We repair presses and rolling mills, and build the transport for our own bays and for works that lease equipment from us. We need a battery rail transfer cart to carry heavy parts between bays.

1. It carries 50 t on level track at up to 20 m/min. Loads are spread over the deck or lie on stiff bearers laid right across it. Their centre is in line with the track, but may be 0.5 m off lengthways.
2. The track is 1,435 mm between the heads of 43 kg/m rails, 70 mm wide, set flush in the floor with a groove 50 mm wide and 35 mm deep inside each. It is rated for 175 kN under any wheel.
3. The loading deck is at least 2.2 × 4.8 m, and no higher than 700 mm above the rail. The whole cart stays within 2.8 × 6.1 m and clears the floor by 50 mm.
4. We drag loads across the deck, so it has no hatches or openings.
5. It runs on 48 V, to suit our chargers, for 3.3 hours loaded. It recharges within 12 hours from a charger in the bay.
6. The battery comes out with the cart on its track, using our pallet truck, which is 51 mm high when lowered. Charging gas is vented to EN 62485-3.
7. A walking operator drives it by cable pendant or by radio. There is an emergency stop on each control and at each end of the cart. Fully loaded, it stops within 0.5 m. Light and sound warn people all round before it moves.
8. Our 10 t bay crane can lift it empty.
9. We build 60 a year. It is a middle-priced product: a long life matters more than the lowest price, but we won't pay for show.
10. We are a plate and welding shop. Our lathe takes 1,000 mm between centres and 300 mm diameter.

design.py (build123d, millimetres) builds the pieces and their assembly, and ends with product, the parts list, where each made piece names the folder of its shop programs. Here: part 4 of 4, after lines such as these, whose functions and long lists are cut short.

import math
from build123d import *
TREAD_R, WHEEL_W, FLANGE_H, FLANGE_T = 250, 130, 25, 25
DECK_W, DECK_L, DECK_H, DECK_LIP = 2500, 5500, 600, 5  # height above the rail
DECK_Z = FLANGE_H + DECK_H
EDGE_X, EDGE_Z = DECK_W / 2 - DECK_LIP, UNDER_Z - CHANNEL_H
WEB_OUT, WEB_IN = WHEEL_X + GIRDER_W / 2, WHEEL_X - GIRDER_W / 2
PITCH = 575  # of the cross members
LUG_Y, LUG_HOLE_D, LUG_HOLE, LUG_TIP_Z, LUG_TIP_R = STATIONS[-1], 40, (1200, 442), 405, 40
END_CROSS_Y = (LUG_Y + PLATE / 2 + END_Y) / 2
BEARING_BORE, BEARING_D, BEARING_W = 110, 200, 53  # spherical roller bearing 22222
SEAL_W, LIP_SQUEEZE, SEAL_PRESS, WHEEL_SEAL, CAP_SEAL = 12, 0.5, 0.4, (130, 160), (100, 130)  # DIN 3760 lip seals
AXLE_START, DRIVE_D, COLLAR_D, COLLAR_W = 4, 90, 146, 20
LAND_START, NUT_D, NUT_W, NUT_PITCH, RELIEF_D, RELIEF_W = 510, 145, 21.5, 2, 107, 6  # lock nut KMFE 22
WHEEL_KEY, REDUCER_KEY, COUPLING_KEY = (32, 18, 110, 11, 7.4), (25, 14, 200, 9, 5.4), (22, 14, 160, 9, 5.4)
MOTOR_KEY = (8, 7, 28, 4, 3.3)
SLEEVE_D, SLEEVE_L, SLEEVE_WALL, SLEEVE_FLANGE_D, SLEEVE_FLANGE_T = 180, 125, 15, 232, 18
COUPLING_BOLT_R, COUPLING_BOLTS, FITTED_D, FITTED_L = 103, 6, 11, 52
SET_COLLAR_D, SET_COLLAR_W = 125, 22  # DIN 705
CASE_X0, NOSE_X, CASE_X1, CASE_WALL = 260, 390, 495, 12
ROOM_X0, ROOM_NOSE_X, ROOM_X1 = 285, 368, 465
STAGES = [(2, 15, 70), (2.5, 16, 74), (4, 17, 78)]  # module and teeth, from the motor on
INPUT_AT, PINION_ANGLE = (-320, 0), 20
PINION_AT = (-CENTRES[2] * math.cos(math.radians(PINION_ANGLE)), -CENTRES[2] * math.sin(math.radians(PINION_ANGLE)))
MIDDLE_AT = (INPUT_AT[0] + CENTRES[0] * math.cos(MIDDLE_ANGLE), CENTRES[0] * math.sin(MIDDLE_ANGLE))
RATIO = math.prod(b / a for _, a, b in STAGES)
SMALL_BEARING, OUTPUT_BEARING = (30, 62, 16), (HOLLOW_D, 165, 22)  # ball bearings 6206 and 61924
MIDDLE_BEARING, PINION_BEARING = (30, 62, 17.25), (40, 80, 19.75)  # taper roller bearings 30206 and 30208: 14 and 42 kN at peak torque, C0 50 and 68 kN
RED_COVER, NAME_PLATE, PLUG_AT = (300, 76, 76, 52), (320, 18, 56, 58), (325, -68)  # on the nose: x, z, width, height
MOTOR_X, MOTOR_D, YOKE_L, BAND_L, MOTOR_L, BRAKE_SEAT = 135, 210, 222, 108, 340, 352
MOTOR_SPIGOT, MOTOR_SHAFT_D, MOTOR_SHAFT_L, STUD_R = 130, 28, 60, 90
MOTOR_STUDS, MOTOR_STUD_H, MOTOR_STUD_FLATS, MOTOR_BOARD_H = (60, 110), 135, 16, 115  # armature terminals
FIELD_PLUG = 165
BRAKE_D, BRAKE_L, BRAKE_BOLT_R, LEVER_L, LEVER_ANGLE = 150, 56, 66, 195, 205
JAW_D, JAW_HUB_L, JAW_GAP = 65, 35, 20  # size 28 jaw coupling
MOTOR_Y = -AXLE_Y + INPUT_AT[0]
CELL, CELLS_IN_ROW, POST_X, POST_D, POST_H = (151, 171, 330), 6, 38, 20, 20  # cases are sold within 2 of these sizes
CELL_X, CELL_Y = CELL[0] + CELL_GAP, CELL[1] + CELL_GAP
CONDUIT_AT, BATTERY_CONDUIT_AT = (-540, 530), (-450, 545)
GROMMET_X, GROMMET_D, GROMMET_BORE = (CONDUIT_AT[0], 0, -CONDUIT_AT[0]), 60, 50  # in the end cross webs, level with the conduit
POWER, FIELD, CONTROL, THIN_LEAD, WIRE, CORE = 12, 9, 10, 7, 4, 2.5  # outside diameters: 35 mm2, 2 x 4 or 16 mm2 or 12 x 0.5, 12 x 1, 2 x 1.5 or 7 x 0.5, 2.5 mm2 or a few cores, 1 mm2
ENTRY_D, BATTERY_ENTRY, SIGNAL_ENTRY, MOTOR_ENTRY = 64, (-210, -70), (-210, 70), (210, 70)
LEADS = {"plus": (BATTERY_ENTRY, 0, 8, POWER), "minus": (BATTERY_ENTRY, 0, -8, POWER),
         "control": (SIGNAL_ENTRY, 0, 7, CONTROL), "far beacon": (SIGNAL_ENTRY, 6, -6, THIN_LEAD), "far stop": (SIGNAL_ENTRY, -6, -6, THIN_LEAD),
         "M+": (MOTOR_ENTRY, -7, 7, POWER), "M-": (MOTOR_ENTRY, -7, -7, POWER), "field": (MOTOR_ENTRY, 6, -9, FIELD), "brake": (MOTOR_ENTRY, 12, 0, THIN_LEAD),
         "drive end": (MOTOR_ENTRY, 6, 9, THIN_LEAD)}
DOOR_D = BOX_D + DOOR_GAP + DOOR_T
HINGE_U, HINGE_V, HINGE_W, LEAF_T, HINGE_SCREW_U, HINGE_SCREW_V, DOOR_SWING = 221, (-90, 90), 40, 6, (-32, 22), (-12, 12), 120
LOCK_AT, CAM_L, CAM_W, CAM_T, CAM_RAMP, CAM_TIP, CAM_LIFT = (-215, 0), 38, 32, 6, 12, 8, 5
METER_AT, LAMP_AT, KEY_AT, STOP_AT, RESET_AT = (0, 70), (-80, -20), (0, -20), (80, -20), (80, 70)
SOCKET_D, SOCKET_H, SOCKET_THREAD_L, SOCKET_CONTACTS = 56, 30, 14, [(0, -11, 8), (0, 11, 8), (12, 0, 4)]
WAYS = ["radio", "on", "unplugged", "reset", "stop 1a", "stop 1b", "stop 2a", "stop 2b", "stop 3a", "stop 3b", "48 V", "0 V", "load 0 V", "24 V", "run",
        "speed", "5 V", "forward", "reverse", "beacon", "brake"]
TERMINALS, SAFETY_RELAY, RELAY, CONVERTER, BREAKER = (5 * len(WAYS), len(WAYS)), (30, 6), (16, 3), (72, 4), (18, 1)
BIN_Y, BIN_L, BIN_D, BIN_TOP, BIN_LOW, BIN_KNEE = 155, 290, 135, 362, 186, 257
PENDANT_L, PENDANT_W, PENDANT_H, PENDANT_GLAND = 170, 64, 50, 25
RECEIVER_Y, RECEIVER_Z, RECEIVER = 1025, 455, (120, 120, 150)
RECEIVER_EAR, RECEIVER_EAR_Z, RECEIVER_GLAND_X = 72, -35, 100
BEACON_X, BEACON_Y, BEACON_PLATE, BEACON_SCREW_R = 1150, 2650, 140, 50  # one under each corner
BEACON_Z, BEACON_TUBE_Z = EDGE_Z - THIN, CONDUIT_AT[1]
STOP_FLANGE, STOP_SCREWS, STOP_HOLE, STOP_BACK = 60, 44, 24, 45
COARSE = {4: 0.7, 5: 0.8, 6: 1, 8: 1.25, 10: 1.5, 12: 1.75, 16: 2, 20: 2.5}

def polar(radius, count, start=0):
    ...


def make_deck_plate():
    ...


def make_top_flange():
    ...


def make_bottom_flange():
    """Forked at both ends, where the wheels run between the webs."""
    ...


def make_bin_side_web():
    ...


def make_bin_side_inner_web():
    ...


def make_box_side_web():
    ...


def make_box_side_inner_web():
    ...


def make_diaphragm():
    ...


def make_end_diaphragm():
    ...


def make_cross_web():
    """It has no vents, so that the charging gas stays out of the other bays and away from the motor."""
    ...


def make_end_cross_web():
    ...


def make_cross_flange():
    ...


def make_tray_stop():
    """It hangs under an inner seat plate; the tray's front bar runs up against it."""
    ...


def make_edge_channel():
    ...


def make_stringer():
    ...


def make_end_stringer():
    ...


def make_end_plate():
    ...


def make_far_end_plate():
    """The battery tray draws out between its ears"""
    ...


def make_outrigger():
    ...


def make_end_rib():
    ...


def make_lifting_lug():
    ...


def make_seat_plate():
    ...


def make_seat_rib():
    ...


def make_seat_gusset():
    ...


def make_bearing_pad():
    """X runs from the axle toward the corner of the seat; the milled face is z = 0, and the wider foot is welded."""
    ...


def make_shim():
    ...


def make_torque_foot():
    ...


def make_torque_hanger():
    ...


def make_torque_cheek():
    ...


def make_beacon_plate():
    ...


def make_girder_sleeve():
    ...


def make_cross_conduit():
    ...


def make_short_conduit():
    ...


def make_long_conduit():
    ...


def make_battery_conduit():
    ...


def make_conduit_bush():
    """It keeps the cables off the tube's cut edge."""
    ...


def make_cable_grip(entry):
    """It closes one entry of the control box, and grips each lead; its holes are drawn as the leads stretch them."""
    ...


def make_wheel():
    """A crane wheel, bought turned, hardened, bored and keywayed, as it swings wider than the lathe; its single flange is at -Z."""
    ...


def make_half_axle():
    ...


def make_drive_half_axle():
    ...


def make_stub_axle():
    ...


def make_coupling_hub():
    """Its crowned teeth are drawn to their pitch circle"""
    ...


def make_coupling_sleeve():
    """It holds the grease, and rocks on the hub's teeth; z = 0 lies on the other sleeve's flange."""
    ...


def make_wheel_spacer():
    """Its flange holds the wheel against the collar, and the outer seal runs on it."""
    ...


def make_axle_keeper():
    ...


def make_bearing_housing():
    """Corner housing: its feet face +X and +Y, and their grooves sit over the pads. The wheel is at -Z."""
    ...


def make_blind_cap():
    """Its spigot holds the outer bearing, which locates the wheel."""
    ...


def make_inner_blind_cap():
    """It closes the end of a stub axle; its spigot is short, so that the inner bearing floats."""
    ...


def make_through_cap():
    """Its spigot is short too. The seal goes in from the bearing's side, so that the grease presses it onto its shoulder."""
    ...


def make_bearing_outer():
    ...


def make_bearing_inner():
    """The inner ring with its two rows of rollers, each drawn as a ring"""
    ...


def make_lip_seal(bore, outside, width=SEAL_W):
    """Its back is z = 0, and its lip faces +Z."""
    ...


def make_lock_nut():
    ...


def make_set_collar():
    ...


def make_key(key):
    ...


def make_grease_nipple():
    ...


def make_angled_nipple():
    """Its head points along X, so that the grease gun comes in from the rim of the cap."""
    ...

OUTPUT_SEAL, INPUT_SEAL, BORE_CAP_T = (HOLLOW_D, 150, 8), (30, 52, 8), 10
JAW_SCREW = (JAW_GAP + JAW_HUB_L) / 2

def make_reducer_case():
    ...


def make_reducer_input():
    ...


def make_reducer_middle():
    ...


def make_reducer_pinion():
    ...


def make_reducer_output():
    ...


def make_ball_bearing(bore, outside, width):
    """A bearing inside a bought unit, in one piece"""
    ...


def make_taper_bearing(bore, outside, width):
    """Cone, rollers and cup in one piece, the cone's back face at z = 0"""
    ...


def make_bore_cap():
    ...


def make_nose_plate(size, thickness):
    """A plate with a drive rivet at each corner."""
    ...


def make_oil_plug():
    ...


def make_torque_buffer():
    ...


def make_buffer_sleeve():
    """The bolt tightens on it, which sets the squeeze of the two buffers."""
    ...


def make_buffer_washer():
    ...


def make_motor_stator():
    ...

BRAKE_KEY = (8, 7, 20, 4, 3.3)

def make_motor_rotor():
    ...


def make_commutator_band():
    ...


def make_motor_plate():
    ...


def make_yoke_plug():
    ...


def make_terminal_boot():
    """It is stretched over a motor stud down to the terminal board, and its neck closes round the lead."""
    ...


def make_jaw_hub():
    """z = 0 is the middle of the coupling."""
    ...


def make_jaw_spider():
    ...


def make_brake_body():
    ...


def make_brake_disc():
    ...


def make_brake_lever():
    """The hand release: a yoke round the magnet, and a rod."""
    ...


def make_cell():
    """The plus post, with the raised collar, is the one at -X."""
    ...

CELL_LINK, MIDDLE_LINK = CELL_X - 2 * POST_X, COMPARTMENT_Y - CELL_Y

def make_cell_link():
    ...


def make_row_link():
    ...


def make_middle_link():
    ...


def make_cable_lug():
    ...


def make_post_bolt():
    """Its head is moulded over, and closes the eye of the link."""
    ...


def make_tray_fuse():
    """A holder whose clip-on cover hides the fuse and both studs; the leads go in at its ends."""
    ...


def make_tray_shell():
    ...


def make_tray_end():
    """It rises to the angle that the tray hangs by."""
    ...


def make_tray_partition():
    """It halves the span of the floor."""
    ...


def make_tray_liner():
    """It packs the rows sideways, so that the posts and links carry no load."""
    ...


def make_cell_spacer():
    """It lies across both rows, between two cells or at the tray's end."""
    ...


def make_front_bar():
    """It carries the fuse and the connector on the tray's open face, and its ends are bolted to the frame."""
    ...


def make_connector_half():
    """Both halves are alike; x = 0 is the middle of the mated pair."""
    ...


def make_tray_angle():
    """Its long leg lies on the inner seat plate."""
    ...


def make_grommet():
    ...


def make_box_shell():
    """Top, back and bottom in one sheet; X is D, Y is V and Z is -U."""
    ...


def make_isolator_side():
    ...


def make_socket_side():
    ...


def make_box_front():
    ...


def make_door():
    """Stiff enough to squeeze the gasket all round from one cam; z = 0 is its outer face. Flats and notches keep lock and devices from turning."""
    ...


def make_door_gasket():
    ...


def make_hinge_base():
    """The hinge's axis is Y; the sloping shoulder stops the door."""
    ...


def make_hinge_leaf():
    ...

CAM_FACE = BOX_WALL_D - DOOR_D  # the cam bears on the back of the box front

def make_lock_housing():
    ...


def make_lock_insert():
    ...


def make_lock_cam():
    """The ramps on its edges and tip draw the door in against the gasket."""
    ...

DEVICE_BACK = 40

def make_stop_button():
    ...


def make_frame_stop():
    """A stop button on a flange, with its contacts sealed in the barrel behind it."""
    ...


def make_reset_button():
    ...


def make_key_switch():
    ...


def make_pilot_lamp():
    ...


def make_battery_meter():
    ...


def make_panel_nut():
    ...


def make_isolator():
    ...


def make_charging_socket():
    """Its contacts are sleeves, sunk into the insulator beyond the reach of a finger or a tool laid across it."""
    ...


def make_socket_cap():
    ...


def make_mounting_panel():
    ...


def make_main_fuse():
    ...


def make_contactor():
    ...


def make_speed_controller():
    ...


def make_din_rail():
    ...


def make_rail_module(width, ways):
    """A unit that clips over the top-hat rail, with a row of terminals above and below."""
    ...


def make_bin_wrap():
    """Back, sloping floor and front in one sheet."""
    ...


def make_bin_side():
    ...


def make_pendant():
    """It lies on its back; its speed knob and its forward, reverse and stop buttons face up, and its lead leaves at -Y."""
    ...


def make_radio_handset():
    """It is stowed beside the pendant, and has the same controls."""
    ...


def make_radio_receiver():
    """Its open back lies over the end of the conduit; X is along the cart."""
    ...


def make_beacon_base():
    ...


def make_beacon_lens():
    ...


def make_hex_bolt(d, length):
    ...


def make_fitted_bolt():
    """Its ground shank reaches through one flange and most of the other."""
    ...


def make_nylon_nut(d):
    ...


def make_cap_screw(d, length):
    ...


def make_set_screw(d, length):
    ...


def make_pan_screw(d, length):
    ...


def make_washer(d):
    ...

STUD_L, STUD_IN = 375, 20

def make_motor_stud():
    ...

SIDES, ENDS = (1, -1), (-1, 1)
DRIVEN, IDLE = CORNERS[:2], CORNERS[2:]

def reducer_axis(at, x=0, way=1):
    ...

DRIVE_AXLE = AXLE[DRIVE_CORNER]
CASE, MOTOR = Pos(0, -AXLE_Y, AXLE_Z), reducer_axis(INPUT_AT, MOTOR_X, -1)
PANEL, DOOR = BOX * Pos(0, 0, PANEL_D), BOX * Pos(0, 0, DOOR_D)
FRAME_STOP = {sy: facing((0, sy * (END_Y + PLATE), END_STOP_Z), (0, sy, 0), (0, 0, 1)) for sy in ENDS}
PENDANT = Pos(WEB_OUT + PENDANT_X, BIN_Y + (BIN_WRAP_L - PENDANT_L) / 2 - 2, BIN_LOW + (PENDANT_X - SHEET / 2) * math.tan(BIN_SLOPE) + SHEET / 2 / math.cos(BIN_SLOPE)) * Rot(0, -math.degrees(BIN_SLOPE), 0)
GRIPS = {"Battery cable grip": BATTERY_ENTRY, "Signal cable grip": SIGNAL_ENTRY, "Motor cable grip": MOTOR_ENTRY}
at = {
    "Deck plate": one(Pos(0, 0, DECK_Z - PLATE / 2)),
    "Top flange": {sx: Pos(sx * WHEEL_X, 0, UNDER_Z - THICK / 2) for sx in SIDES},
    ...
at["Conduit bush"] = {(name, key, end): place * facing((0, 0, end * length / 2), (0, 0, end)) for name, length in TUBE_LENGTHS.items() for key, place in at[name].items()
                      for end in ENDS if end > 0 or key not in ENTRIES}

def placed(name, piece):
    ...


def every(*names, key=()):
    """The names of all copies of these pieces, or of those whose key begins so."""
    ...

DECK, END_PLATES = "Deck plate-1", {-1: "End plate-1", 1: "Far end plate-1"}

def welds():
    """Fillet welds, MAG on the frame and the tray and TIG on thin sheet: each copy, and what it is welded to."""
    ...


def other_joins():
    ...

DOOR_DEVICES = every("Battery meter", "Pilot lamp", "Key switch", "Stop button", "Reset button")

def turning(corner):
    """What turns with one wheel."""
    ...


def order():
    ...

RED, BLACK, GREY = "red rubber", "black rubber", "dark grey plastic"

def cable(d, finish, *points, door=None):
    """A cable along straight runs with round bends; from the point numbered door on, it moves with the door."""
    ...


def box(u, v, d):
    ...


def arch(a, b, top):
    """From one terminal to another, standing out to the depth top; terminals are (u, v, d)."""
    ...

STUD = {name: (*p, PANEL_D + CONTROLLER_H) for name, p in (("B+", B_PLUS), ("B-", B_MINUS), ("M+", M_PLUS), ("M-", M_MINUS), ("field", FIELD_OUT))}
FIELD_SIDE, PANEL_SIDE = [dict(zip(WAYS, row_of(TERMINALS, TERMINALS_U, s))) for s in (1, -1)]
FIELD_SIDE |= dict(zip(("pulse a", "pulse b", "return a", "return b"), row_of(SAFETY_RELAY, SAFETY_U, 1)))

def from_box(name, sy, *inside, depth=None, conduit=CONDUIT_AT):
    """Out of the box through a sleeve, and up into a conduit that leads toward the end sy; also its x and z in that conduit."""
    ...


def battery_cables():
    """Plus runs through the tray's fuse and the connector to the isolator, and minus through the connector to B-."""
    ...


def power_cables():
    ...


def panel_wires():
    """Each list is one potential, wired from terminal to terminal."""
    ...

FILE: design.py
def field_cables():
    back = DOOR_D - DEVICE_BACK
    # where the sheath of each cable ends, and the terminals that its cores go to
    sheaths = {"control": ((-150, 128, 112), ["radio", "on", "stop 3a", "stop 3b", "return a", "return b", "0 V", "run", "speed", "5 V", "forward", "reverse"]),
               "far beacon": ((-135, 92, 100), ["load 0 V", "beacon"]), "far stop": ((-160, 60, 106), ["stop 2a", "stop 2b", "stop 3a", "stop 3b"]),
               "brake": ((-35, 132, 122), ["load 0 V", "brake"]), "drive end": ((-60, 138, 106), ["stop 1a", "stop 1b", "stop 2a", "stop 2b", "load 0 V", "beacon"]),
               "door": ((-70, 124, 150), ["radio", "on", "unplugged", "reset", "pulse a", "pulse b", "stop 1a", "stop 1b", "48 V", "0 V", "run"])}
    cores = [cable(CORE, GREY, box(*end), box(*FIELD_SIDE[name][:2], end[2]), box(*FIELD_SIDE[name])) for end, names in sheaths.values() for name in names]

    def motor_lead(name, finish, inside, run_z, motor_z, height):
        start, x, z = from_box(name, -1, *inside)
        end = (MOTOR * Pos(height, 0, motor_z)).position
        return cable(LEADS[name][3], finish, *start, (x, -END_CROSS_Y - 45, z), (x + 120, MOTOR_Y, run_z), (end.X, MOTOR_Y, run_z), end)

    def beacon_lead(name, sy, *inside):
        """Through the grommet of the end cross member and the sleeve in the girder, and down into the beacon's base."""
        start, x, z = from_box(name, sy, sheaths[name][0], *inside)
        y = sy * (BEACON_Y - 4)
        return cable(THIN_LEAD, GREY, *start, (x, y, z), (-BEACON_X, y, z), (-BEACON_X, y, BEACON_Z))

    def off(name, top):
        return STUD[name], (*STUD[name][:2], top)

    start, x, z = from_box("control", 1, sheaths["control"][0])
    control = cable(CONTROL, GREY, *start, (x, PITCH + 80, z), (x + 30, RECEIVER_Y - 120, RECEIVER_Z), (x + 30, RECEIVER_Y, RECEIVER_Z), (WEB_OUT + RECEIVER[2] - 40, RECEIVER_Y, RECEIVER_Z))
    near, far = [(FRAME_STOP[sy] * Pos(0, 0, -STOP_BACK)).position for sy in ENDS]
    low = EDGE_Z - THIN_LEAD  # under the stringers
    x, y, z = -BEACON_X - THIN_LEAD, -BEACON_Y, BEACON_TUBE_Z + 6
    near_stop = cable(THIN_LEAD, GREY, (x, y, BEACON_Z), (x, y, z), (-400, y, z), (-320, y, low), (-120, y, low), near + Vector(0, 100), near)
    # From each beacon on the box's side, a lead crosses to the one on the other side: at the drive end in front of the torque cheek, at the far end behind the tray
    y, z, lane = -BEACON_Y - 4, BEACON_TUBE_Z - 6, -BEACON_Y - 30
    near_pair = cable(THIN_LEAD, GREY, (-BEACON_X, y, BEACON_Z), (-BEACON_X, y, z), (-560, y, z), (-320, lane, low), (320, lane, low), (510, lane, z - 4), (575, y, z),
                      (BEACON_X, y, z), (BEACON_X, y, BEACON_Z))
    y, z, back_y, left, right = BEACON_Y + 4, BEACON_TUBE_Z, LUG_Y + 165, GROMMET_X[0] + 15, GROMMET_X[2]
    far_pair = cable(THIN_LEAD, GREY, (-BEACON_X, y, BEACON_Z), (-BEACON_X, y, z), (left, y, z), (left, back_y + 100, z), (left, back_y, low), (right, back_y, low),
                     (right, back_y + 100, z), (right, y, z), (BEACON_X, y, z), (BEACON_X, y, BEACON_Z))
    start, x, z = from_box("far stop", 1, sheaths["far stop"][0])
    y = LUG_Y + 130  # it crosses behind the tray too
    far_stop = cable(THIN_LEAD, GREY, *start, (x, y - 70, z), (x + 20, y, low), (far.X, y, low), (far.X, y + 100, CONDUIT_AT[1]), (far.X, END_CROSS_Y + 60, CONDUIT_AT[1]), far - Vector(0, 100), far)
    x, tip = WEB_OUT + RECEIVER_GLAND_X, (PENDANT * Pos(0, -PENDANT_L / 2 - PENDANT_GLAND, PENDANT_H / 2)).position
    mouth, rim = RECEIVER_Y - RECEIVER[0] / 2 - 20, BIN_TOP + CONTROL
    pendant = cable(CONTROL, BLACK, (x, mouth, RECEIVER_Z), (x, mouth - 70, RECEIVER_Z), (x + 10, BIN_Y + 400, rim + 2), (x, BIN_Y + 110, rim), (x - 15, BIN_Y + 50, rim + 75),
                    (x - 30, BIN_Y - 30, rim + 75), (tip.X, tip.Y - 50, BIN_TOP - 50), (tip.X, tip.Y - 50, tip.Z), tip)
    return [
        motor_lead("M+", RED, off("M+", 162), 480, MOTOR_STUDS[0], MOTOR_STUD_H),
        motor_lead("M-", BLACK, off("M-", 142), 466, MOTOR_STUDS[1], MOTOR_STUD_H),
        motor_lead("field", GREY, off("field", 182), 453, FIELD_PLUG, MOTOR_STUD_H),
        motor_lead("brake", GREY, [sheaths["brake"][0], (230, 132, 122)], 440, BRAKE_SEAT + BRAKE_L - 20, BRAKE_D / 2 + 10),
        cable(FIELD, GREY, box(*sheaths["door"][0]), box(0, 118, 196), box(175, 110, 196), box(175, 30, 196), box(165, -70, 175), box(STOP_AT[0], -70, back - 30),
              box(*STOP_AT, back - 30), box(*STOP_AT, back), door=5),
        *[cable(WIRE, GREY, *arch((*a, back), (*b, back), back - 16), door=0) for a, b in ((STOP_AT, KEY_AT), (KEY_AT, LAMP_AT), (KEY_AT, METER_AT), (STOP_AT, RESET_AT))],
        beacon_lead("drive end", -1, (216, 138, 106)), beacon_lead("far beacon", 1), near_stop, near_pair, far_pair, far_stop, control, pendant, *cores]


def cables():
    return battery_cables() + power_cables() + panel_wires() + field_cables()


# ---- Pieces
YELLOW, BLACK_PAINT, BLUE, BOX_GREY = "#efbf0c paint", "#2b2b2a paint", "#2878c8 paint", "#c9c9c2 paint"
S235, DC01, C45 = "mild steel S235", "steel DC01", "steel C45"
ALLOY_STEEL, HOUSING_IRON, PANEL_METAL = "alloy steel 42CrMo4", "ductile iron", "aluminium 5052-H32"
REDUCER = "parallel-shaft helical reducer, 3 stages, i = 99, 7700 N m, hollow shaft 90"
DC_MOTOR = "DC traction motor 48 V 5.5 kW 140 A 1260 rpm, separately excited"
BRAKE = "spring-applied disc brake 24 V 30 N m (60 N m size with half its springs) with hand release and varistor"
COUPLING = "double-engagement gear coupling, 7100 N m rated, 14200 N m peak, bores 80 x 172, 1.5 offset"
SOCKET = "charging socket 48 V 80 A, finger-safe female contacts, interlock contact and screw cap"
BEARING = "spherical roller bearing 22222 (110 x 200 x 53)"


def thread(d, start, end, male=False, pitch=None):
    return {"male": male, "d": d, "pitch": pitch or COARSE[d], "from": list(start), "to": list(end)}


def made(material, finish, *names, **more):
    return {name: {"folder": name.lower().replace(" ", "_"), "material": material, "finish": finish, **more} for name in names}


def bought(what, finish, material, grams, **more):
    return {"bought": what, "finish": finish, "material": material, "grams": grams, **more}


def pieces():
    barrel, cap_thread = [thread(22, (0, 0, 0), (0, 0, -16), True, 1.5)], [(0, 0, SOCKET_H), (0, 0, SOCKET_H - SOCKET_THREAD_L)]
    standard = {"Housing bolt": "ISO4017 M20x55", "Torque bolt": "ISO4017 M20x110", "Cap bolt": "ISO4017 M10x30", "Keeper bolt": "ISO4017 M12x35",
                "Coupling nut": "ISO7040 M10", "Collar screw": "ISO4026 M12x16", "Jaw screw": "ISO4026 M8x16", "Motor stud": f"ROD M10x{STUD_L}", "Motor nut": "ISO7040 M10",
                "Brake screw": "ISO4762 M6x60", "Tray bolt": "ISO4017 M16x35", "Fuse screw": "ISO4762 M6x16", "Connector screw": "ISO4762 M6x35",
                "Bin bolt": "ISO4017 M8x16", "Receiver bolt": "ISO4017 M8x16", "Box bolt": "ISO4017 M10x16", "Panel screw": "ISO4762 M8x25",
                "Gear screw": "ISO7045 M4x14", "Rail screw": "ISO7045 M4x8", "Side screw": "ISO7045 M4x14", "Leaf screw": "ISO7045 M4x16", "Hinge screw": "ISO7045 M4x10",
                "Side nut": "ISO10511 M4", "Leaf nut": "ISO10511 M4", "Cam screw": "ISO7045 M5x8", "Beacon screw": "ISO7045 M5x16", "Stop screw": "ISO7045 M5x12"}
    frame = list(at)[:list(at).index("Grommet")]
    return {
        **made(S235, YELLOW, *frame),
        **made(ALLOY_STEEL, "steel", "Half axle", "Drive half axle", "Stub axle"),
        **made(C45, "blackened steel", "Wheel spacer", "Axle keeper", "Buffer sleeve"),
        **made(HOUSING_IRON, BLACK_PAINT, "Bearing housing"),
        **made(C45, BLACK_PAINT, "Blind cap", "Inner blind cap", "Through cap"),
        **made(DC01, "zinc steel", "Shim"),
        **made(S235, "zinc steel", "Buffer washer"),
        **made(PANEL_METAL, "aluminium", "Mounting panel"),
        **made(S235, BLACK_PAINT, "Tray shell", "Tray partition", "Tray end", "Tray angle", "Front bar"),
        **made(DC01, BOX_GREY, "Box shell", "Isolator side", "Socket side"),
        **made(S235, BOX_GREY, "Box front", "Door"),
        **made("foam", "black foam", "Door gasket", "Tray liner", "Cell spacer"),
        **made(DC01, "#3c8cc3 paint", "Bin wrap", "Bin side"),
        **{name: {"bought": what} for name, what in standard.items()},
        **{name: {"bought": standard[name], "finish": "blackened steel"} for name in ("Housing bolt", "Cap bolt", "Torque bolt")},
        **{name: bought(f"wedge-locking washer pair DIN 25201 M{d}", "blackened steel", C45, grams)
           for name, d, grams in (("Housing washer", 20, 21), ("Torque washer", 20, 21), ("Tray washer", 16, 13), ("Keeper washer", 12, 3))},
        **{name: bought(f"flexible cell connector 35 mm2, fully insulated, {pitch} between its M8 eyes", "black rubber", "copper", grams)
           for name, pitch, grams in (("Cell link", CELL_LINK, 70), ("Row link", CELL_Y, 110), ("Middle link", MIDDLE_LINK, 115))},
        "Post bolt": bought("battery pole bolt M8 x 16 with insulated head and locking patch", "black plastic", "stainless steel 304", 16, threads=[thread(8, (0, 0, 0), (0, 0, -16), True)]),
        "Wheel": bought("single-flange crane wheel 500 to JB/T 6392, cast steel, tread HB 350, bored 130 H7 with keyway", "#55524c paint", ALLOY_STEEL, 143700, inside="#a8261e paint"),
        **{name: bought(f"split multi-cable grip for a 40 bore, {name.split()[0].lower()} leads", "black rubber", "rubber EPDM", 20) for name in GRIPS},
        **{name: bought("two-pole battery connector SB175, 175 A", "light grey plastic", "PC V0", 150) for name in ("Battery socket", "Battery plug")},
        "Grommet": bought("cable grommet 60 x 50 for 15 plate", "black rubber", "rubber EPDM", 30),
        "Conduit bush": bought("push-in conduit grommet for a 40 bore", "black rubber", "rubber EPDM", 7),
        "Wheel key": bought("parallel key DIN 6885 A 32 x 18 x 110", "steel", C45, 470),
        "Coupling key": bought("parallel key DIN 6885 A 22 x 14 x 160", "steel", C45, 375),
        "Coupling hub": bought(COUPLING, "blackened steel", ALLOY_STEEL, 11000),
        "Coupling sleeve": bought(COUPLING, "blackened steel", C45, 10300),
        "Coupling bolt": bought("fitted bolt DIN 609 M10 x 52, 8.8", "zinc steel", "bolt steel 23MnB4", 47, threads=[thread(10, (0, 0, 4 - 2 * SLEEVE_FLANGE_T), (0, 0, -FITTED_L), True)]),
        "Reducer key": bought("parallel key DIN 6885 A 25 x 14 x 200", "steel", C45, 535),
        "Jaw key": bought("parallel key DIN 6885 A 8 x 7 x 28", "steel", C45, 12),
        "Brake key": bought("parallel key DIN 6885 A 8 x 7 x 20", "steel", C45, 8),
        "Set collar": bought("set collar DIN 705 A 90", "blackened steel", C45, 1000, threads=[thread(12, (0, -SET_COLLAR_D / 2, 0), (0, -DRIVE_D / 2, 0))]),
        "Lock nut": bought("lock nut KMFE 22, M110 x 2, with its locking screw", "blackened steel", C45, 1050, threads=[thread(BEARING_BORE, (0, 0, 0), (0, 0, NUT_W), pitch=NUT_PITCH)]),
        "Bearing outer ring": bought(BEARING, "steel", "bearing steel 100Cr6", 2500),
        "Bearing inner ring": bought(BEARING, "steel", "bearing steel 100Cr6", 4500),
        "Wheel seal": bought("lip seal DIN 3760 A 130 x 160 x 12", "black rubber", "rubber NBR", 95),
        "Cap seal": bought("lip seal DIN 3760 A 100 x 130 x 12", "black rubber", "rubber NBR", 75),
        "Grease nipple": bought("grease nipple DIN 71412 A M8", "zinc steel", "free-cutting steel 11SMnPb30", 5, threads=[thread(8, (0, 0, 0), (0, 0, -6), True)]),
        "Angled nipple": bought("grease nipple DIN 71412 C M8, 90 degrees", "zinc steel", "free-cutting steel 11SMnPb30", 14, threads=[thread(8, (0, 0, 0), (0, 0, -6), True)]),
        "Reducer case": bought(REDUCER, BLUE, "cast iron", 125000, threads=[thread(10, (MOTOR_X, INPUT_AT[0] + y, z), (MOTOR_X + 24, INPUT_AT[0] + y, z)) for z, y in polar(STUD_R, 4, 45)]),
        "Reducer input shaft": bought(REDUCER, "steel", "case-hardening steel 16MnCr5", 1000),
        "Reducer middle shaft": bought(REDUCER, "steel", "case-hardening steel 16MnCr5", 3800),
        "Reducer pinion shaft": bought(REDUCER, "steel", "case-hardening steel 16MnCr5", 12400),
        "Reducer output shaft": bought(REDUCER, "steel", "case-hardening steel 16MnCr5", 51000),
        "Reducer small bearing": bought(REDUCER, "steel", "bearing steel 100Cr6", 200),
        "Reducer middle bearing": bought(REDUCER, "steel", "bearing steel 100Cr6", 230),
        "Reducer pinion bearing": bought(REDUCER, "steel", "bearing steel 100Cr6", 420),
        "Reducer output bearing": bought(REDUCER, "steel", "bearing steel 100Cr6", 1200),
        "Reducer output seal": bought(REDUCER, "black rubber", "rubber NBR", 70),
        "Reducer input seal": bought(REDUCER, "black rubber", "rubber NBR", 12),
        "Reducer bore cap": bought(REDUCER, "black plastic", "rubber NBR", 60),
        "Reducer filler cover": bought(REDUCER, "#c03a2c paint", S235, 120),
        "Reducer rating plate": bought(REDUCER, "aluminium", "aluminium 5052-H32", 10),
        "Reducer oil plug": bought(REDUCER, BLUE, C45, 40),
        "Torque buffer": bought("rubber torque-arm buffer 80 x 30 x 30", "#6b5236 rubber", "rubber NR", 150),
        "Motor stator": bought(DC_MOTOR, "#6a6968 paint", S235, 50000, threads=[thread(6, (x, y, BRAKE_SEAT), (x, y, BRAKE_SEAT - 18)) for x, y in polar(BRAKE_BOLT_R, 3, 60)]),
        "Motor rotor": bought(DC_MOTOR, "copper", "electrical steel M400-50A", 19000),
        "Motor bearing": bought(DC_MOTOR, "steel", "bearing steel 100Cr6", 200),
        "Commutator band": bought(DC_MOTOR, "stainless steel", "stainless steel 304", 600),
        "Motor rating plate": bought(DC_MOTOR, "aluminium", "aluminium 5052-H32", 15),
        "Yoke plug": bought(DC_MOTOR, "black rubber", "rubber NBR", 6),
        "Terminal boot": bought("insulating terminal boot for an M10 stud and a 35 mm2 lead", "black rubber", "rubber EPDM", 12),
        "Jaw hub": bought("jaw coupling hub, size 28, bore 28", "steel", C45, 820, threads=[thread(8, (-JAW_D / 2, 0, JAW_SCREW), (-MOTOR_SHAFT_D / 2, 0, JAW_SCREW))]),
        "Jaw spider": bought("jaw coupling spider, size 28, 160 N m", "red plastic", "TPU", 32),
        "Brake magnet": bought(BRAKE, "#4a4a4a paint", S235, 5500),
        "Brake disc": bought(BRAKE, "blackened steel", C45, 600),
        "Brake lever": bought(BRAKE, "zinc steel", S235, 290),
        "Cell": bought("sealed lead-acid cell 2 V 330 Ah", "dark grey plastic", "ABS", 22000, threads=[thread(8, (x, 0, CELL[2] + POST_H), (x, 0, CELL[2])) for x in (-POST_X, POST_X)]),
        "Cable lug": bought("end terminal 35 mm2, fully insulated, with an M8 eye", "black rubber", "copper", 35),
        "Tray fuse": bought("class T fuse 350 A 160 V DC, breaks 20 kA, in a holder with a clip-on cover", "black plastic", "PC V0", 600),
        "Main fuse": bought("ANL fuse 200 A 80 V in its holder", "black plastic", "PA6-GF30 V0", 160),
        "Contactor": bought("DC line contactor 48 V 250 A, coil 24 V with suppressor, auxiliary make contact 5 A and mirror contact", "black plastic", "PBT-GF30 V0", 900),
        "Speed controller": bought("DC traction speed controller 48 V 300 A, reversing field, with ramps, start only from neutral, 0 to 5 V speed input and brake output", "dark grey plastic", "aluminium A380", 2400),
        "DIN rail": bought("top-hat rail EN 60715 35 x 7.5", "zinc steel", "galvanised steel DX51D", 95),
        "Terminal block": bought(f"rail terminal block, {len(WAYS)} ways, 24 A", "light grey plastic", "PA6 V0", 200),
        "Safety relay": bought("rail safety relay 24 V, two channels with cross-short detection, monitored reset, two safety contacts 6 A", "#e6c800 plastic", "PA6 V0", 200),
        "Relay": bought("rail relay 24 V, two changeovers 8 A, with diode", "#d9822b plastic", "PA6 V0", 70),
        "Converter": bought("rail DC-DC converter 48 V to 24 V 120 W, common minus", "aluminium", "PC V0", 510),
        "Control breaker": bought("DC circuit breaker 6 A", "white plastic", "PA6 V0", 120),
        "Charge breaker": bought("DC circuit breaker 63 A 60 V, unpolarised", "white plastic", "PA6 V0", 130),
        "Isolator": bought("rotary battery isolator 48 V 275 A", "red plastic", "PA6-GF30 V0", 300),
        "Charging socket": bought(SOCKET, "black plastic", "PA6-GF30 V0", 260, threads=[thread(SOCKET_D, *cap_thread, True, 2)]),
        "Socket cap": bought(SOCKET, "black plastic", "PA6-GF30 V0", 30, threads=[thread(SOCKET_D, *cap_thread, pitch=2)]),
        "Hinge base": bought("screw-on cabinet hinge, 120 degrees", "chrome", "zinc", 110),
        "Hinge leaf": bought("screw-on cabinet hinge, 120 degrees", "chrome", "zinc", 65),
        "Lock housing": bought("quarter-turn cabinet lock M22 with wing knob", "chrome", "zinc", 35, threads=[thread(22, (0, 0, 0), (0, 0, CAM_FACE + 0.2), True, 1.5)]),
        "Lock insert": bought("quarter-turn cabinet lock M22 with wing knob", "chrome", "zinc", 85, threads=[thread(5, (0, 0, CAM_FACE - CAM_T + 0.2), (0, 0, CAM_FACE + 8))]),
        "Lock cam": bought("ramped cam 38 for a quarter-turn lock", "zinc steel", "zinc", 50),
        "Battery meter": bought("22 mm battery voltmeter 48 V", "black plastic", "PC V0", 40, threads=barrel),
        "Pilot lamp": bought("22 mm pilot lamp 24 V", "green plastic", "PC V0", 20, threads=barrel),
        "Key switch": bought("22 mm key switch 24 V 3 A, three positions: pendant, off, radio", "chrome", "zinc", 70, threads=barrel),
        "Stop button": bought("22 mm emergency stop button, latching, two break contacts 3 A", "red plastic", "PC V0", 60, threads=barrel),
        "Frame stop": bought("flange-mounted emergency stop button, IP67, latching, two break contacts 3 A", "red plastic", "PC V0", 110),
        "Reset button": bought("22 mm push button 24 V 3 A, one make contact", "blue plastic", "PC V0", 30, threads=barrel),
        "Panel nut": bought("panel nut M22 x 1.5", "zinc steel", "brass C360", 10, threads=[thread(22, (0, 0, 0), (0, 0, -5), pitch=1.5)]),
        "Pendant": bought("pendant station 24 V: forward, reverse, two-channel emergency stop, speed knob 5 kOhm", "#d8a800 plastic", "ABS", 450),
        "Radio handset": bought("cordless radio remote handset: forward, reverse, emergency stop, speed knob", "#d8a800 plastic", "ABS", 200),
        "Radio receiver": bought("radio remote receiver 24 V with two stop relays, 0 to 5 V speed output and pendant changeover", "#2a2320 plastic", "PA6-GF30", 750),
        "Beacon base": bought("LED flashing beacon with sounder 24 V 5 W", "white plastic", "ABS", 260),
        "Beacon lens": bought("LED flashing beacon with sounder 24 V 5 W", "red plastic", "PC", 90),
    }


PAYLOAD_KG, MOTOR_NM, EFFICIENCY, TRAVEL_SPEED = 50000, 41.7, 0.9, 20000 / 60  # speed in mm/s

if __name__ == "__main__":
    assembly = Compound(children=[
        *placed("Deck plate", make_deck_plate()),  # Deck plate
        *placed("Top flange", make_top_flange()),  # Top flange
        *placed("Bottom flange", make_bottom_flange()),  # Bottom flange
        *placed("Bin side web", make_bin_side_web()),  # Bin side web
        *placed("Bin side inner web", make_bin_side_inner_web()),  # Bin side inner web
        *placed("Box side web", make_box_side_web()),  # Box side web
        *placed("Box side inner web", make_box_side_inner_web()),  # Box side inner web
        *placed("Diaphragm", make_diaphragm()),  # Diaphragm
        *placed("End diaphragm", make_end_diaphragm()),  # End diaphragm
        *placed("Cross web", make_cross_web()),  # Cross web
        *placed("End cross web", make_end_cross_web()),  # End cross web
        *placed("Cross flange", make_cross_flange()),  # Cross flange
        *placed("Stringer", make_stringer()),  # Stringer
        *placed("End stringer", make_end_stringer()),  # End stringer
        *placed("Edge channel", make_edge_channel()),  # Edge channel
        *placed("End plate", make_end_plate()),  # End plate
        *placed("Far end plate", make_far_end_plate()),  # Far end plate
        *placed("Outrigger", make_outrigger()),  # Outrigger
        *placed("End rib", make_end_rib()),  # End rib
        *placed("Lifting lug", make_lifting_lug()),  # Lifting lug
        *placed("Seat plate", make_seat_plate()),  # Seat plate
        *placed("Seat rib", make_seat_rib()),  # Seat rib
        *placed("Seat gusset", make_seat_gusset()),  # Seat gusset
        *placed("Bearing pad", make_bearing_pad()),  # Bearing pad
        *placed("Torque foot", make_torque_foot()),  # Torque foot
        *placed("Torque hanger", make_torque_hanger()),  # Torque hanger
        *placed("Torque cheek", make_torque_cheek()),  # Torque cheek
        *placed("Tray stop", make_tray_stop()),  # Tray stop
        *placed("Beacon plate", make_beacon_plate()),  # Beacon plate
        *placed("Girder sleeve", make_girder_sleeve()),  # Girder sleeve
        *placed("Cross conduit", make_cross_conduit()),  # Cross conduit
        *placed("Short conduit", make_short_conduit()),  # Short conduit
        *placed("Long conduit", make_long_conduit()),  # Long conduit
        *placed("Battery conduit", make_battery_conduit()),  # Battery conduit
        *placed("Grommet", make_grommet()),  # Grommet
        *placed("Conduit bush", make_conduit_bush()),  # Conduit bush
        *placed("Wheel", make_wheel()),  # Wheel
        *placed("Drive half axle", make_drive_half_axle()),  # Drive half axle
        *placed("Half axle", make_half_axle()),  # Half axle
        *placed("Stub axle", make_stub_axle()),  # Stub axle
        *placed("Wheel key", make_key(WHEEL_KEY)),  # Wheel key
        *placed("Reducer key", make_key(REDUCER_KEY)),  # Reducer key
        *placed("Coupling key", make_key(COUPLING_KEY)),  # Coupling key
        *placed("Coupling hub", make_coupling_hub()),  # Coupling hub
        *placed("Coupling sleeve", make_coupling_sleeve()),  # Coupling sleeve
        *placed("Coupling bolt", make_fitted_bolt()),  # Coupling bolt
        *placed("Coupling nut", make_nylon_nut(10)),  # Coupling nut
        *placed("Set collar", make_set_collar()),  # Set collar
        *placed("Collar screw", make_set_screw(12, 16)),  # Collar screw
        *placed("Wheel spacer", make_wheel_spacer()),  # Wheel spacer
        *placed("Axle keeper", make_axle_keeper()),  # Axle keeper
        *placed("Keeper washer", make_washer(12)),  # Keeper washer
        *placed("Keeper bolt", make_hex_bolt(12, 35)),  # Keeper bolt
        *placed("Lock nut", make_lock_nut()),  # Lock nut
        *placed("Bearing housing", make_bearing_housing()),  # Bearing housing
        *placed("Bearing outer ring", make_bearing_outer()),  # Bearing outer ring
        *placed("Bearing inner ring", make_bearing_inner()),  # Bearing inner ring
        *placed("Wheel seal", make_lip_seal(*WHEEL_SEAL)),  # Wheel seal
        *placed("Blind cap", make_blind_cap()),  # Blind cap
        *placed("Inner blind cap", make_inner_blind_cap()),  # Inner blind cap
        *placed("Through cap", make_through_cap()),  # Through cap
        *placed("Cap seal", make_lip_seal(*CAP_SEAL)),  # Cap seal
        *placed("Cap bolt", make_hex_bolt(10, 30)),  # Cap bolt
        *placed("Grease nipple", make_grease_nipple()),  # Grease nipple
        *placed("Angled nipple", make_angled_nipple()),  # Angled nipple
        *placed("Shim", make_shim()),  # Shim
        *placed("Housing washer", make_washer(20)),  # Housing washer
        *placed("Housing bolt", make_hex_bolt(20, 55)),  # Housing bolt
        *placed("Reducer case", make_reducer_case()),  # Reducer case
        *placed("Reducer input shaft", make_reducer_input()),  # Reducer input shaft
        *placed("Reducer middle shaft", make_reducer_middle()),  # Reducer middle shaft
        *placed("Reducer pinion shaft", make_reducer_pinion()),  # Reducer pinion shaft
        *placed("Reducer output shaft", make_reducer_output()),  # Reducer output shaft
        *placed("Reducer small bearing", make_ball_bearing(*SMALL_BEARING)),  # Reducer small bearing
        *placed("Reducer middle bearing", make_taper_bearing(*MIDDLE_BEARING)),  # Reducer middle bearing
        *placed("Reducer pinion bearing", make_taper_bearing(*PINION_BEARING)),  # Reducer pinion bearing
        *placed("Reducer output bearing", make_ball_bearing(*OUTPUT_BEARING)),  # Reducer output bearing
        *placed("Reducer output seal", make_lip_seal(*OUTPUT_SEAL)),  # Reducer output seal
        *placed("Reducer input seal", make_lip_seal(*INPUT_SEAL)),  # Reducer input seal
        *placed("Reducer bore cap", make_bore_cap()),  # Reducer bore cap
        *placed("Reducer filler cover", make_nose_plate(RED_COVER, 4)),  # Reducer filler cover
        *placed("Reducer rating plate", make_nose_plate(NAME_PLATE, 1)),  # Reducer rating plate
        *placed("Reducer oil plug", make_oil_plug()),  # Reducer oil plug
        *placed("Torque buffer", make_torque_buffer()),  # Torque buffer
        *placed("Buffer sleeve", make_buffer_sleeve()),  # Buffer sleeve
        *placed("Buffer washer", make_buffer_washer()),  # Buffer washer
        *placed("Torque washer", make_washer(20)),  # Torque washer
        *placed("Torque bolt", make_hex_bolt(20, 110)),  # Torque bolt
        *placed("Motor stator", make_motor_stator()),  # Motor stator
        *placed("Motor rotor", make_motor_rotor()),  # Motor rotor
        *placed("Motor bearing", make_ball_bearing(*SMALL_BEARING)),  # Motor bearing
        *placed("Commutator band", make_commutator_band()),  # Commutator band
        *placed("Motor rating plate", make_motor_plate()),  # Motor rating plate
        *placed("Yoke plug", make_yoke_plug()),  # Yoke plug
        *placed("Terminal boot", make_terminal_boot()),  # Terminal boot
        *placed("Motor stud", make_motor_stud()),  # Motor stud
        *placed("Motor nut", make_nylon_nut(10)),  # Motor nut
        *placed("Jaw hub", make_jaw_hub()),  # Jaw hub
        *placed("Jaw spider", make_jaw_spider()),  # Jaw spider
        *placed("Jaw key", make_key(MOTOR_KEY)),  # Jaw key
        *placed("Jaw screw", make_set_screw(8, 16)),  # Jaw screw
        *placed("Brake magnet", make_brake_body()),  # Brake magnet
        *placed("Brake disc", make_brake_disc()),  # Brake disc
        *placed("Brake lever", make_brake_lever()),  # Brake lever
        *placed("Brake key", make_key(BRAKE_KEY)),  # Brake key
        *placed("Brake screw", make_cap_screw(6, 60)),  # Brake screw
        *placed("Tray shell", make_tray_shell()),  # Tray shell
        *placed("Tray partition", make_tray_partition()),  # Tray partition
        *placed("Tray end", make_tray_end()),  # Tray end
        *placed("Tray angle", make_tray_angle()),  # Tray angle
        *placed("Front bar", make_front_bar()),  # Front bar
        *placed("Tray liner", make_tray_liner()),  # Tray liner
        *placed("Cell spacer", make_cell_spacer()),  # Cell spacer
        *placed("Battery socket", make_connector_half()),  # Battery socket
        *placed("Battery plug", make_connector_half()),  # Battery plug
        *placed("Connector screw", make_cap_screw(6, 35)),  # Connector screw
        *placed("Tray washer", make_washer(16)),  # Tray washer
        *placed("Tray bolt", make_hex_bolt(16, 35)),  # Tray bolt
        *placed("Cell", make_cell()),  # Cell
        *placed("Cell link", make_cell_link()),  # Cell link
        *placed("Row link", make_row_link()),  # Row link
        *placed("Middle link", make_middle_link()),  # Middle link
        *placed("Tray fuse", make_tray_fuse()),  # Tray fuse
        *placed("Fuse screw", make_cap_screw(6, 16)),  # Fuse screw
        *placed("Cable lug", make_cable_lug()),  # Cable lug
        *placed("Post bolt", make_post_bolt()),  # Post bolt
        *placed("Box shell", make_box_shell()),  # Box shell
        *placed("Isolator side", make_isolator_side()),  # Isolator side
        *placed("Socket side", make_socket_side()),  # Socket side
        *placed("Box front", make_box_front()),  # Box front
        *placed("Box bolt", make_hex_bolt(10, 16)),  # Box bolt
        *placed("Mounting panel", make_mounting_panel()),  # Mounting panel
        *placed("Panel screw", make_cap_screw(8, 25)),  # Panel screw
        *placed("Main fuse", make_main_fuse()),  # Main fuse
        *placed("Contactor", make_contactor()),  # Contactor
        *placed("Speed controller", make_speed_controller()),  # Speed controller
        *placed("Gear screw", make_pan_screw(4, 14)),  # Gear screw
        *placed("DIN rail", make_din_rail()),  # DIN rail
        *placed("Rail screw", make_pan_screw(4, 8)),  # Rail screw
        *placed("Terminal block", make_rail_module(*TERMINALS)),  # Terminal block
        *placed("Safety relay", make_rail_module(*SAFETY_RELAY)),  # Safety relay
        *placed("Relay", make_rail_module(*RELAY)),  # Relay
        *placed("Converter", make_rail_module(*CONVERTER)),  # Converter
        *placed("Control breaker", make_rail_module(*BREAKER)),  # Control breaker
        *placed("Charge breaker", make_rail_module(*BREAKER)),  # Charge breaker
        *placed("Isolator", make_isolator()),  # Isolator
        *placed("Charging socket", make_charging_socket()),  # Charging socket
        *placed("Socket cap", make_socket_cap()),  # Socket cap
        *placed("Side screw", make_pan_screw(4, 14)),  # Side screw
        *placed("Side nut", make_nylon_nut(4)),  # Side nut

        *placed("Battery cable grip", make_cable_grip(BATTERY_ENTRY)),  # Battery cable grip
        *placed("Signal cable grip", make_cable_grip(SIGNAL_ENTRY)),  # Signal cable grip
        *placed("Motor cable grip", make_cable_grip(MOTOR_ENTRY)),  # Motor cable grip
        *placed("Door", make_door()),  # Door
        *placed("Door gasket", make_door_gasket()),  # Door gasket
        *placed("Hinge base", make_hinge_base()),  # Hinge base
        *placed("Hinge leaf", make_hinge_leaf()),  # Hinge leaf
        *placed("Leaf screw", make_pan_screw(4, 16)),  # Leaf screw
        *placed("Leaf nut", make_nylon_nut(4)),  # Leaf nut
        *placed("Hinge screw", make_pan_screw(4, 10)),  # Hinge screw
        *placed("Lock housing", make_lock_housing()),  # Lock housing
        *placed("Lock insert", make_lock_insert()),  # Lock insert
        *placed("Lock cam", make_lock_cam()),  # Lock cam
        *placed("Cam screw", make_pan_screw(5, 8)),  # Cam screw
        *placed("Battery meter", make_battery_meter()),  # Battery meter
        *placed("Pilot lamp", make_pilot_lamp()),  # Pilot lamp
        *placed("Key switch", make_key_switch()),  # Key switch
        *placed("Stop button", make_stop_button()),  # Stop button
        *placed("Reset button", make_reset_button()),  # Reset button
        *placed("Panel nut", make_panel_nut()),  # Panel nut
        *placed("Bin wrap", make_bin_wrap()),  # Bin wrap
        *placed("Bin side", make_bin_side()),  # Bin side
        *placed("Bin bolt", make_hex_bolt(8, 16)),  # Bin bolt
        *placed("Pendant", make_pendant()),  # Pendant
        *placed("Radio handset", make_radio_handset()),  # Radio handset
        *placed("Radio receiver", make_radio_receiver()),  # Radio receiver
        *placed("Receiver bolt", make_hex_bolt(8, 16)),  # Receiver bolt
        *placed("Beacon base", make_beacon_base()),  # Beacon base
        *placed("Beacon lens", make_beacon_lens()),  # Beacon lens
        *placed("Beacon screw", make_pan_screw(5, 16)),  # Beacon screw
        *placed("Frame stop", make_frame_stop()),  # Frame stop
        *placed("Stop screw", make_pan_screw(5, 12)),  # Stop screw
    ])

    def hinge(name, on, place, **more):
        return {"name": name, "type": "hinge", "on": on, "moves": name, "at": list(place.position), "axis": [1, 0, 0], **more}

    def stage(number, follows, drive, between):
        _, pinion, wheel = STAGES[number]
        return {"follows": follows, "drive": drive, "ratio": -wheel / pinion, "between": between, "unit": True}

    product = {
        "name": "KPX-50T battery rail transfer cart",
        "yearly": 60,
        "pieces": pieces(),
        "bodies": {
            "frame": [DECK],  # with the reducer's case and the motor, which ride on the axle and rock a little on the buffers
            "drive axle": turning(DRIVEN[0]) + turning(DRIVEN[1]) + every("Coupling bolt", "Coupling nut", "Reducer output shaft", "Reducer key", "Set collar", "Collar screw"),
            "bin side idle axle": turning(IDLE[0]),
            "box side idle axle": turning(IDLE[1]),
            "pinion shaft": every("Reducer pinion shaft"),
            "middle shaft": every("Reducer middle shaft"),
            "rotor": every("Motor rotor", "Reducer input shaft", "Jaw hub", "Jaw spider", "Jaw key", "Jaw screw", "Brake disc", "Brake key"),
            "door": every("Door", "Door gasket", "Hinge leaf", "Leaf screw", "Leaf nut", "Lock housing", "Panel nut") + DOOR_DEVICES,
            "latch": every("Lock insert", "Lock cam", "Cam screw"),
        },
        # Screws without a lock washer or a nylon-insert nut go in with thread-locker, which is not listed
        "joins": welds() + other_joins(),
        "joints": [
            hinge("drive axle", "frame", DRIVE_AXLE),
            hinge("bin side idle axle", "frame", at["Wheel"][IDLE[0]]),
            hinge("box side idle axle", "frame", at["Wheel"][IDLE[1]]),
            hinge("pinion shaft", "frame", reducer_axis(PINION_AT, NOSE_X)),
            hinge("middle shaft", "frame", reducer_axis(MIDDLE_AT, ROOM_X0)),
            hinge("rotor", "frame", MOTOR),
            hinge("door", "frame", DOOR * Pos(HINGE_U, 0, LEAF_T), axis=[0, 0, 1], range=[0, DOOR_SWING], after={"latch": 90}),
            hinge("latch", "door", DOOR * Pos(*LOCK_AT), range=[0, 90], holds_by=["Lock cam-1", "Box front-1"]),
        ],
        "couples": [
            stage(2, "pinion shaft", "drive axle", ["Reducer pinion shaft-1", "Reducer output shaft-1"]),
            stage(1, "middle shaft", "pinion shaft", ["Reducer middle shaft-1", "Reducer pinion shaft-1"]),
            stage(0, "rotor", "middle shaft", ["Reducer input shaft-1", "Reducer middle shaft-1"]),
        ],
        "drives": [{"joint": "drive axle", "by": ["Motor stator-1", "Motor rotor-1"], "rated": round(MOTOR_NM * RATIO * EFFICIENCY, -2), "peak": round(2 * MOTOR_NM * RATIO * EFFICIENCY, -2),
                    "speed": round(math.degrees(TRAVEL_SPEED / TREAD_R)), "brake": True}],
        "rolls": {"along": [0, 1, 0], "wheels": [["drive axle", "Wheel-1"], ["bin side idle axle", "Wheel-3"], ["box side idle axle", "Wheel-4"]], "driven_by": "drive axle"},
        "tools": [{"on": DECK, "at": [0, 0, DECK_Z], "payload_kg": PAYLOAD_KG}],
        "carries": [{"on": [DECK], "newtons": PAYLOAD_KG * 9.81}],
        # 48 V rail, not tied to the frame; 100 A loaded, 140 A rated, 280 A peak for seconds, all in 35 mm2:
        #   24 cells in series > 350 A fuse and connector on the tray's front > isolator > 200 A main fuse > line contactor > 300 A controller.
        #   The tray's fuse only guards the leads against a short; at 1.75 times the main fuse, it outlasts that one.
        #   Motor armature: controller M+ and M-, two 35 mm2 leads. Motor field, 12 A: the controller's reversing bridge, 2 x 4 mm2.
        #   Charging, 45 A in 16 mm2: main fuse > 63 A breaker > socket > B-. The isolator cuts it with all the rest.
        #   Main fuse > 6 A breaker > converter, controller's logic and battery meter.
        # 24 V rail, 5 A, from the converter; 0 V is B-:
        #   24 V > socket's interlock > "unplugged" > key switch > "on", which feeds the safety relay, the reset button and the receiver.
        #   Stop chain, two channels a and b with test pulses, so that a short to each other or to any other core trips the safety relay:
        #     "pulse" > door stop > "stop 1" > drive end's stop > "stop 2" > far end's stop > "stop 3" > pendant's stop > receiver's stop relays > "return".
        #   No stop is ever bridged: the handset must be on, and its stop works, at both positions of the key. "radio" only picks who gives direction and speed.
        #   The safety relay closes only on the reset button, through the contactor's mirror contact, so not onto a welded contactor; the controller then starts only from neutral.
        #   Its first contact feeds the contactor's coil, 0.9 A; its second, "run", the controller's enable, the direction buttons, the relays and the pilot lamp.
        #   Forward and reverse: 12-core control cable > relays 1 and 2 > logic plug. Speed, 0 to 20 m/min: knob > "5 V", "speed" and "0 V" > logic plug.
        #   Brake release, 2.1 A in 2 x 1.5 mm2: 24 V > contactor's auxiliary contact > relay 3 > brake. Either contact sets the brake.
        #   Relay 3 hangs on the controller's brake output, which closes 1 s after a direction is given and opens when the ramp has stopped the cart.
        #   Beacons with sounders, 0.2 A each: the second contact of any of the three relays, so that they warn before the cart moves.
        #   The drive end's beacons and stop share a 7-core lead, which divides in the base of the beacon on the box's side.
        #   The far end's stop has a lead of its own; its beacons share one, which divides in the same way.
        #   There is no encoder and no fan. The cores between the door's devices are drawn as one lead each
        "cables": cables(),
        "order": order(),
        "show": [{"move": {"drive axle": 228}, "seconds": 3}, {"move": {"drive axle": 0}, "seconds": 3}],
        "spec": {"size": [DECK_W, DECK_L, DECK_Z], "grams": 8000000, "volts": 48, "watts": 5500, "run_hours": 3.3},
    }
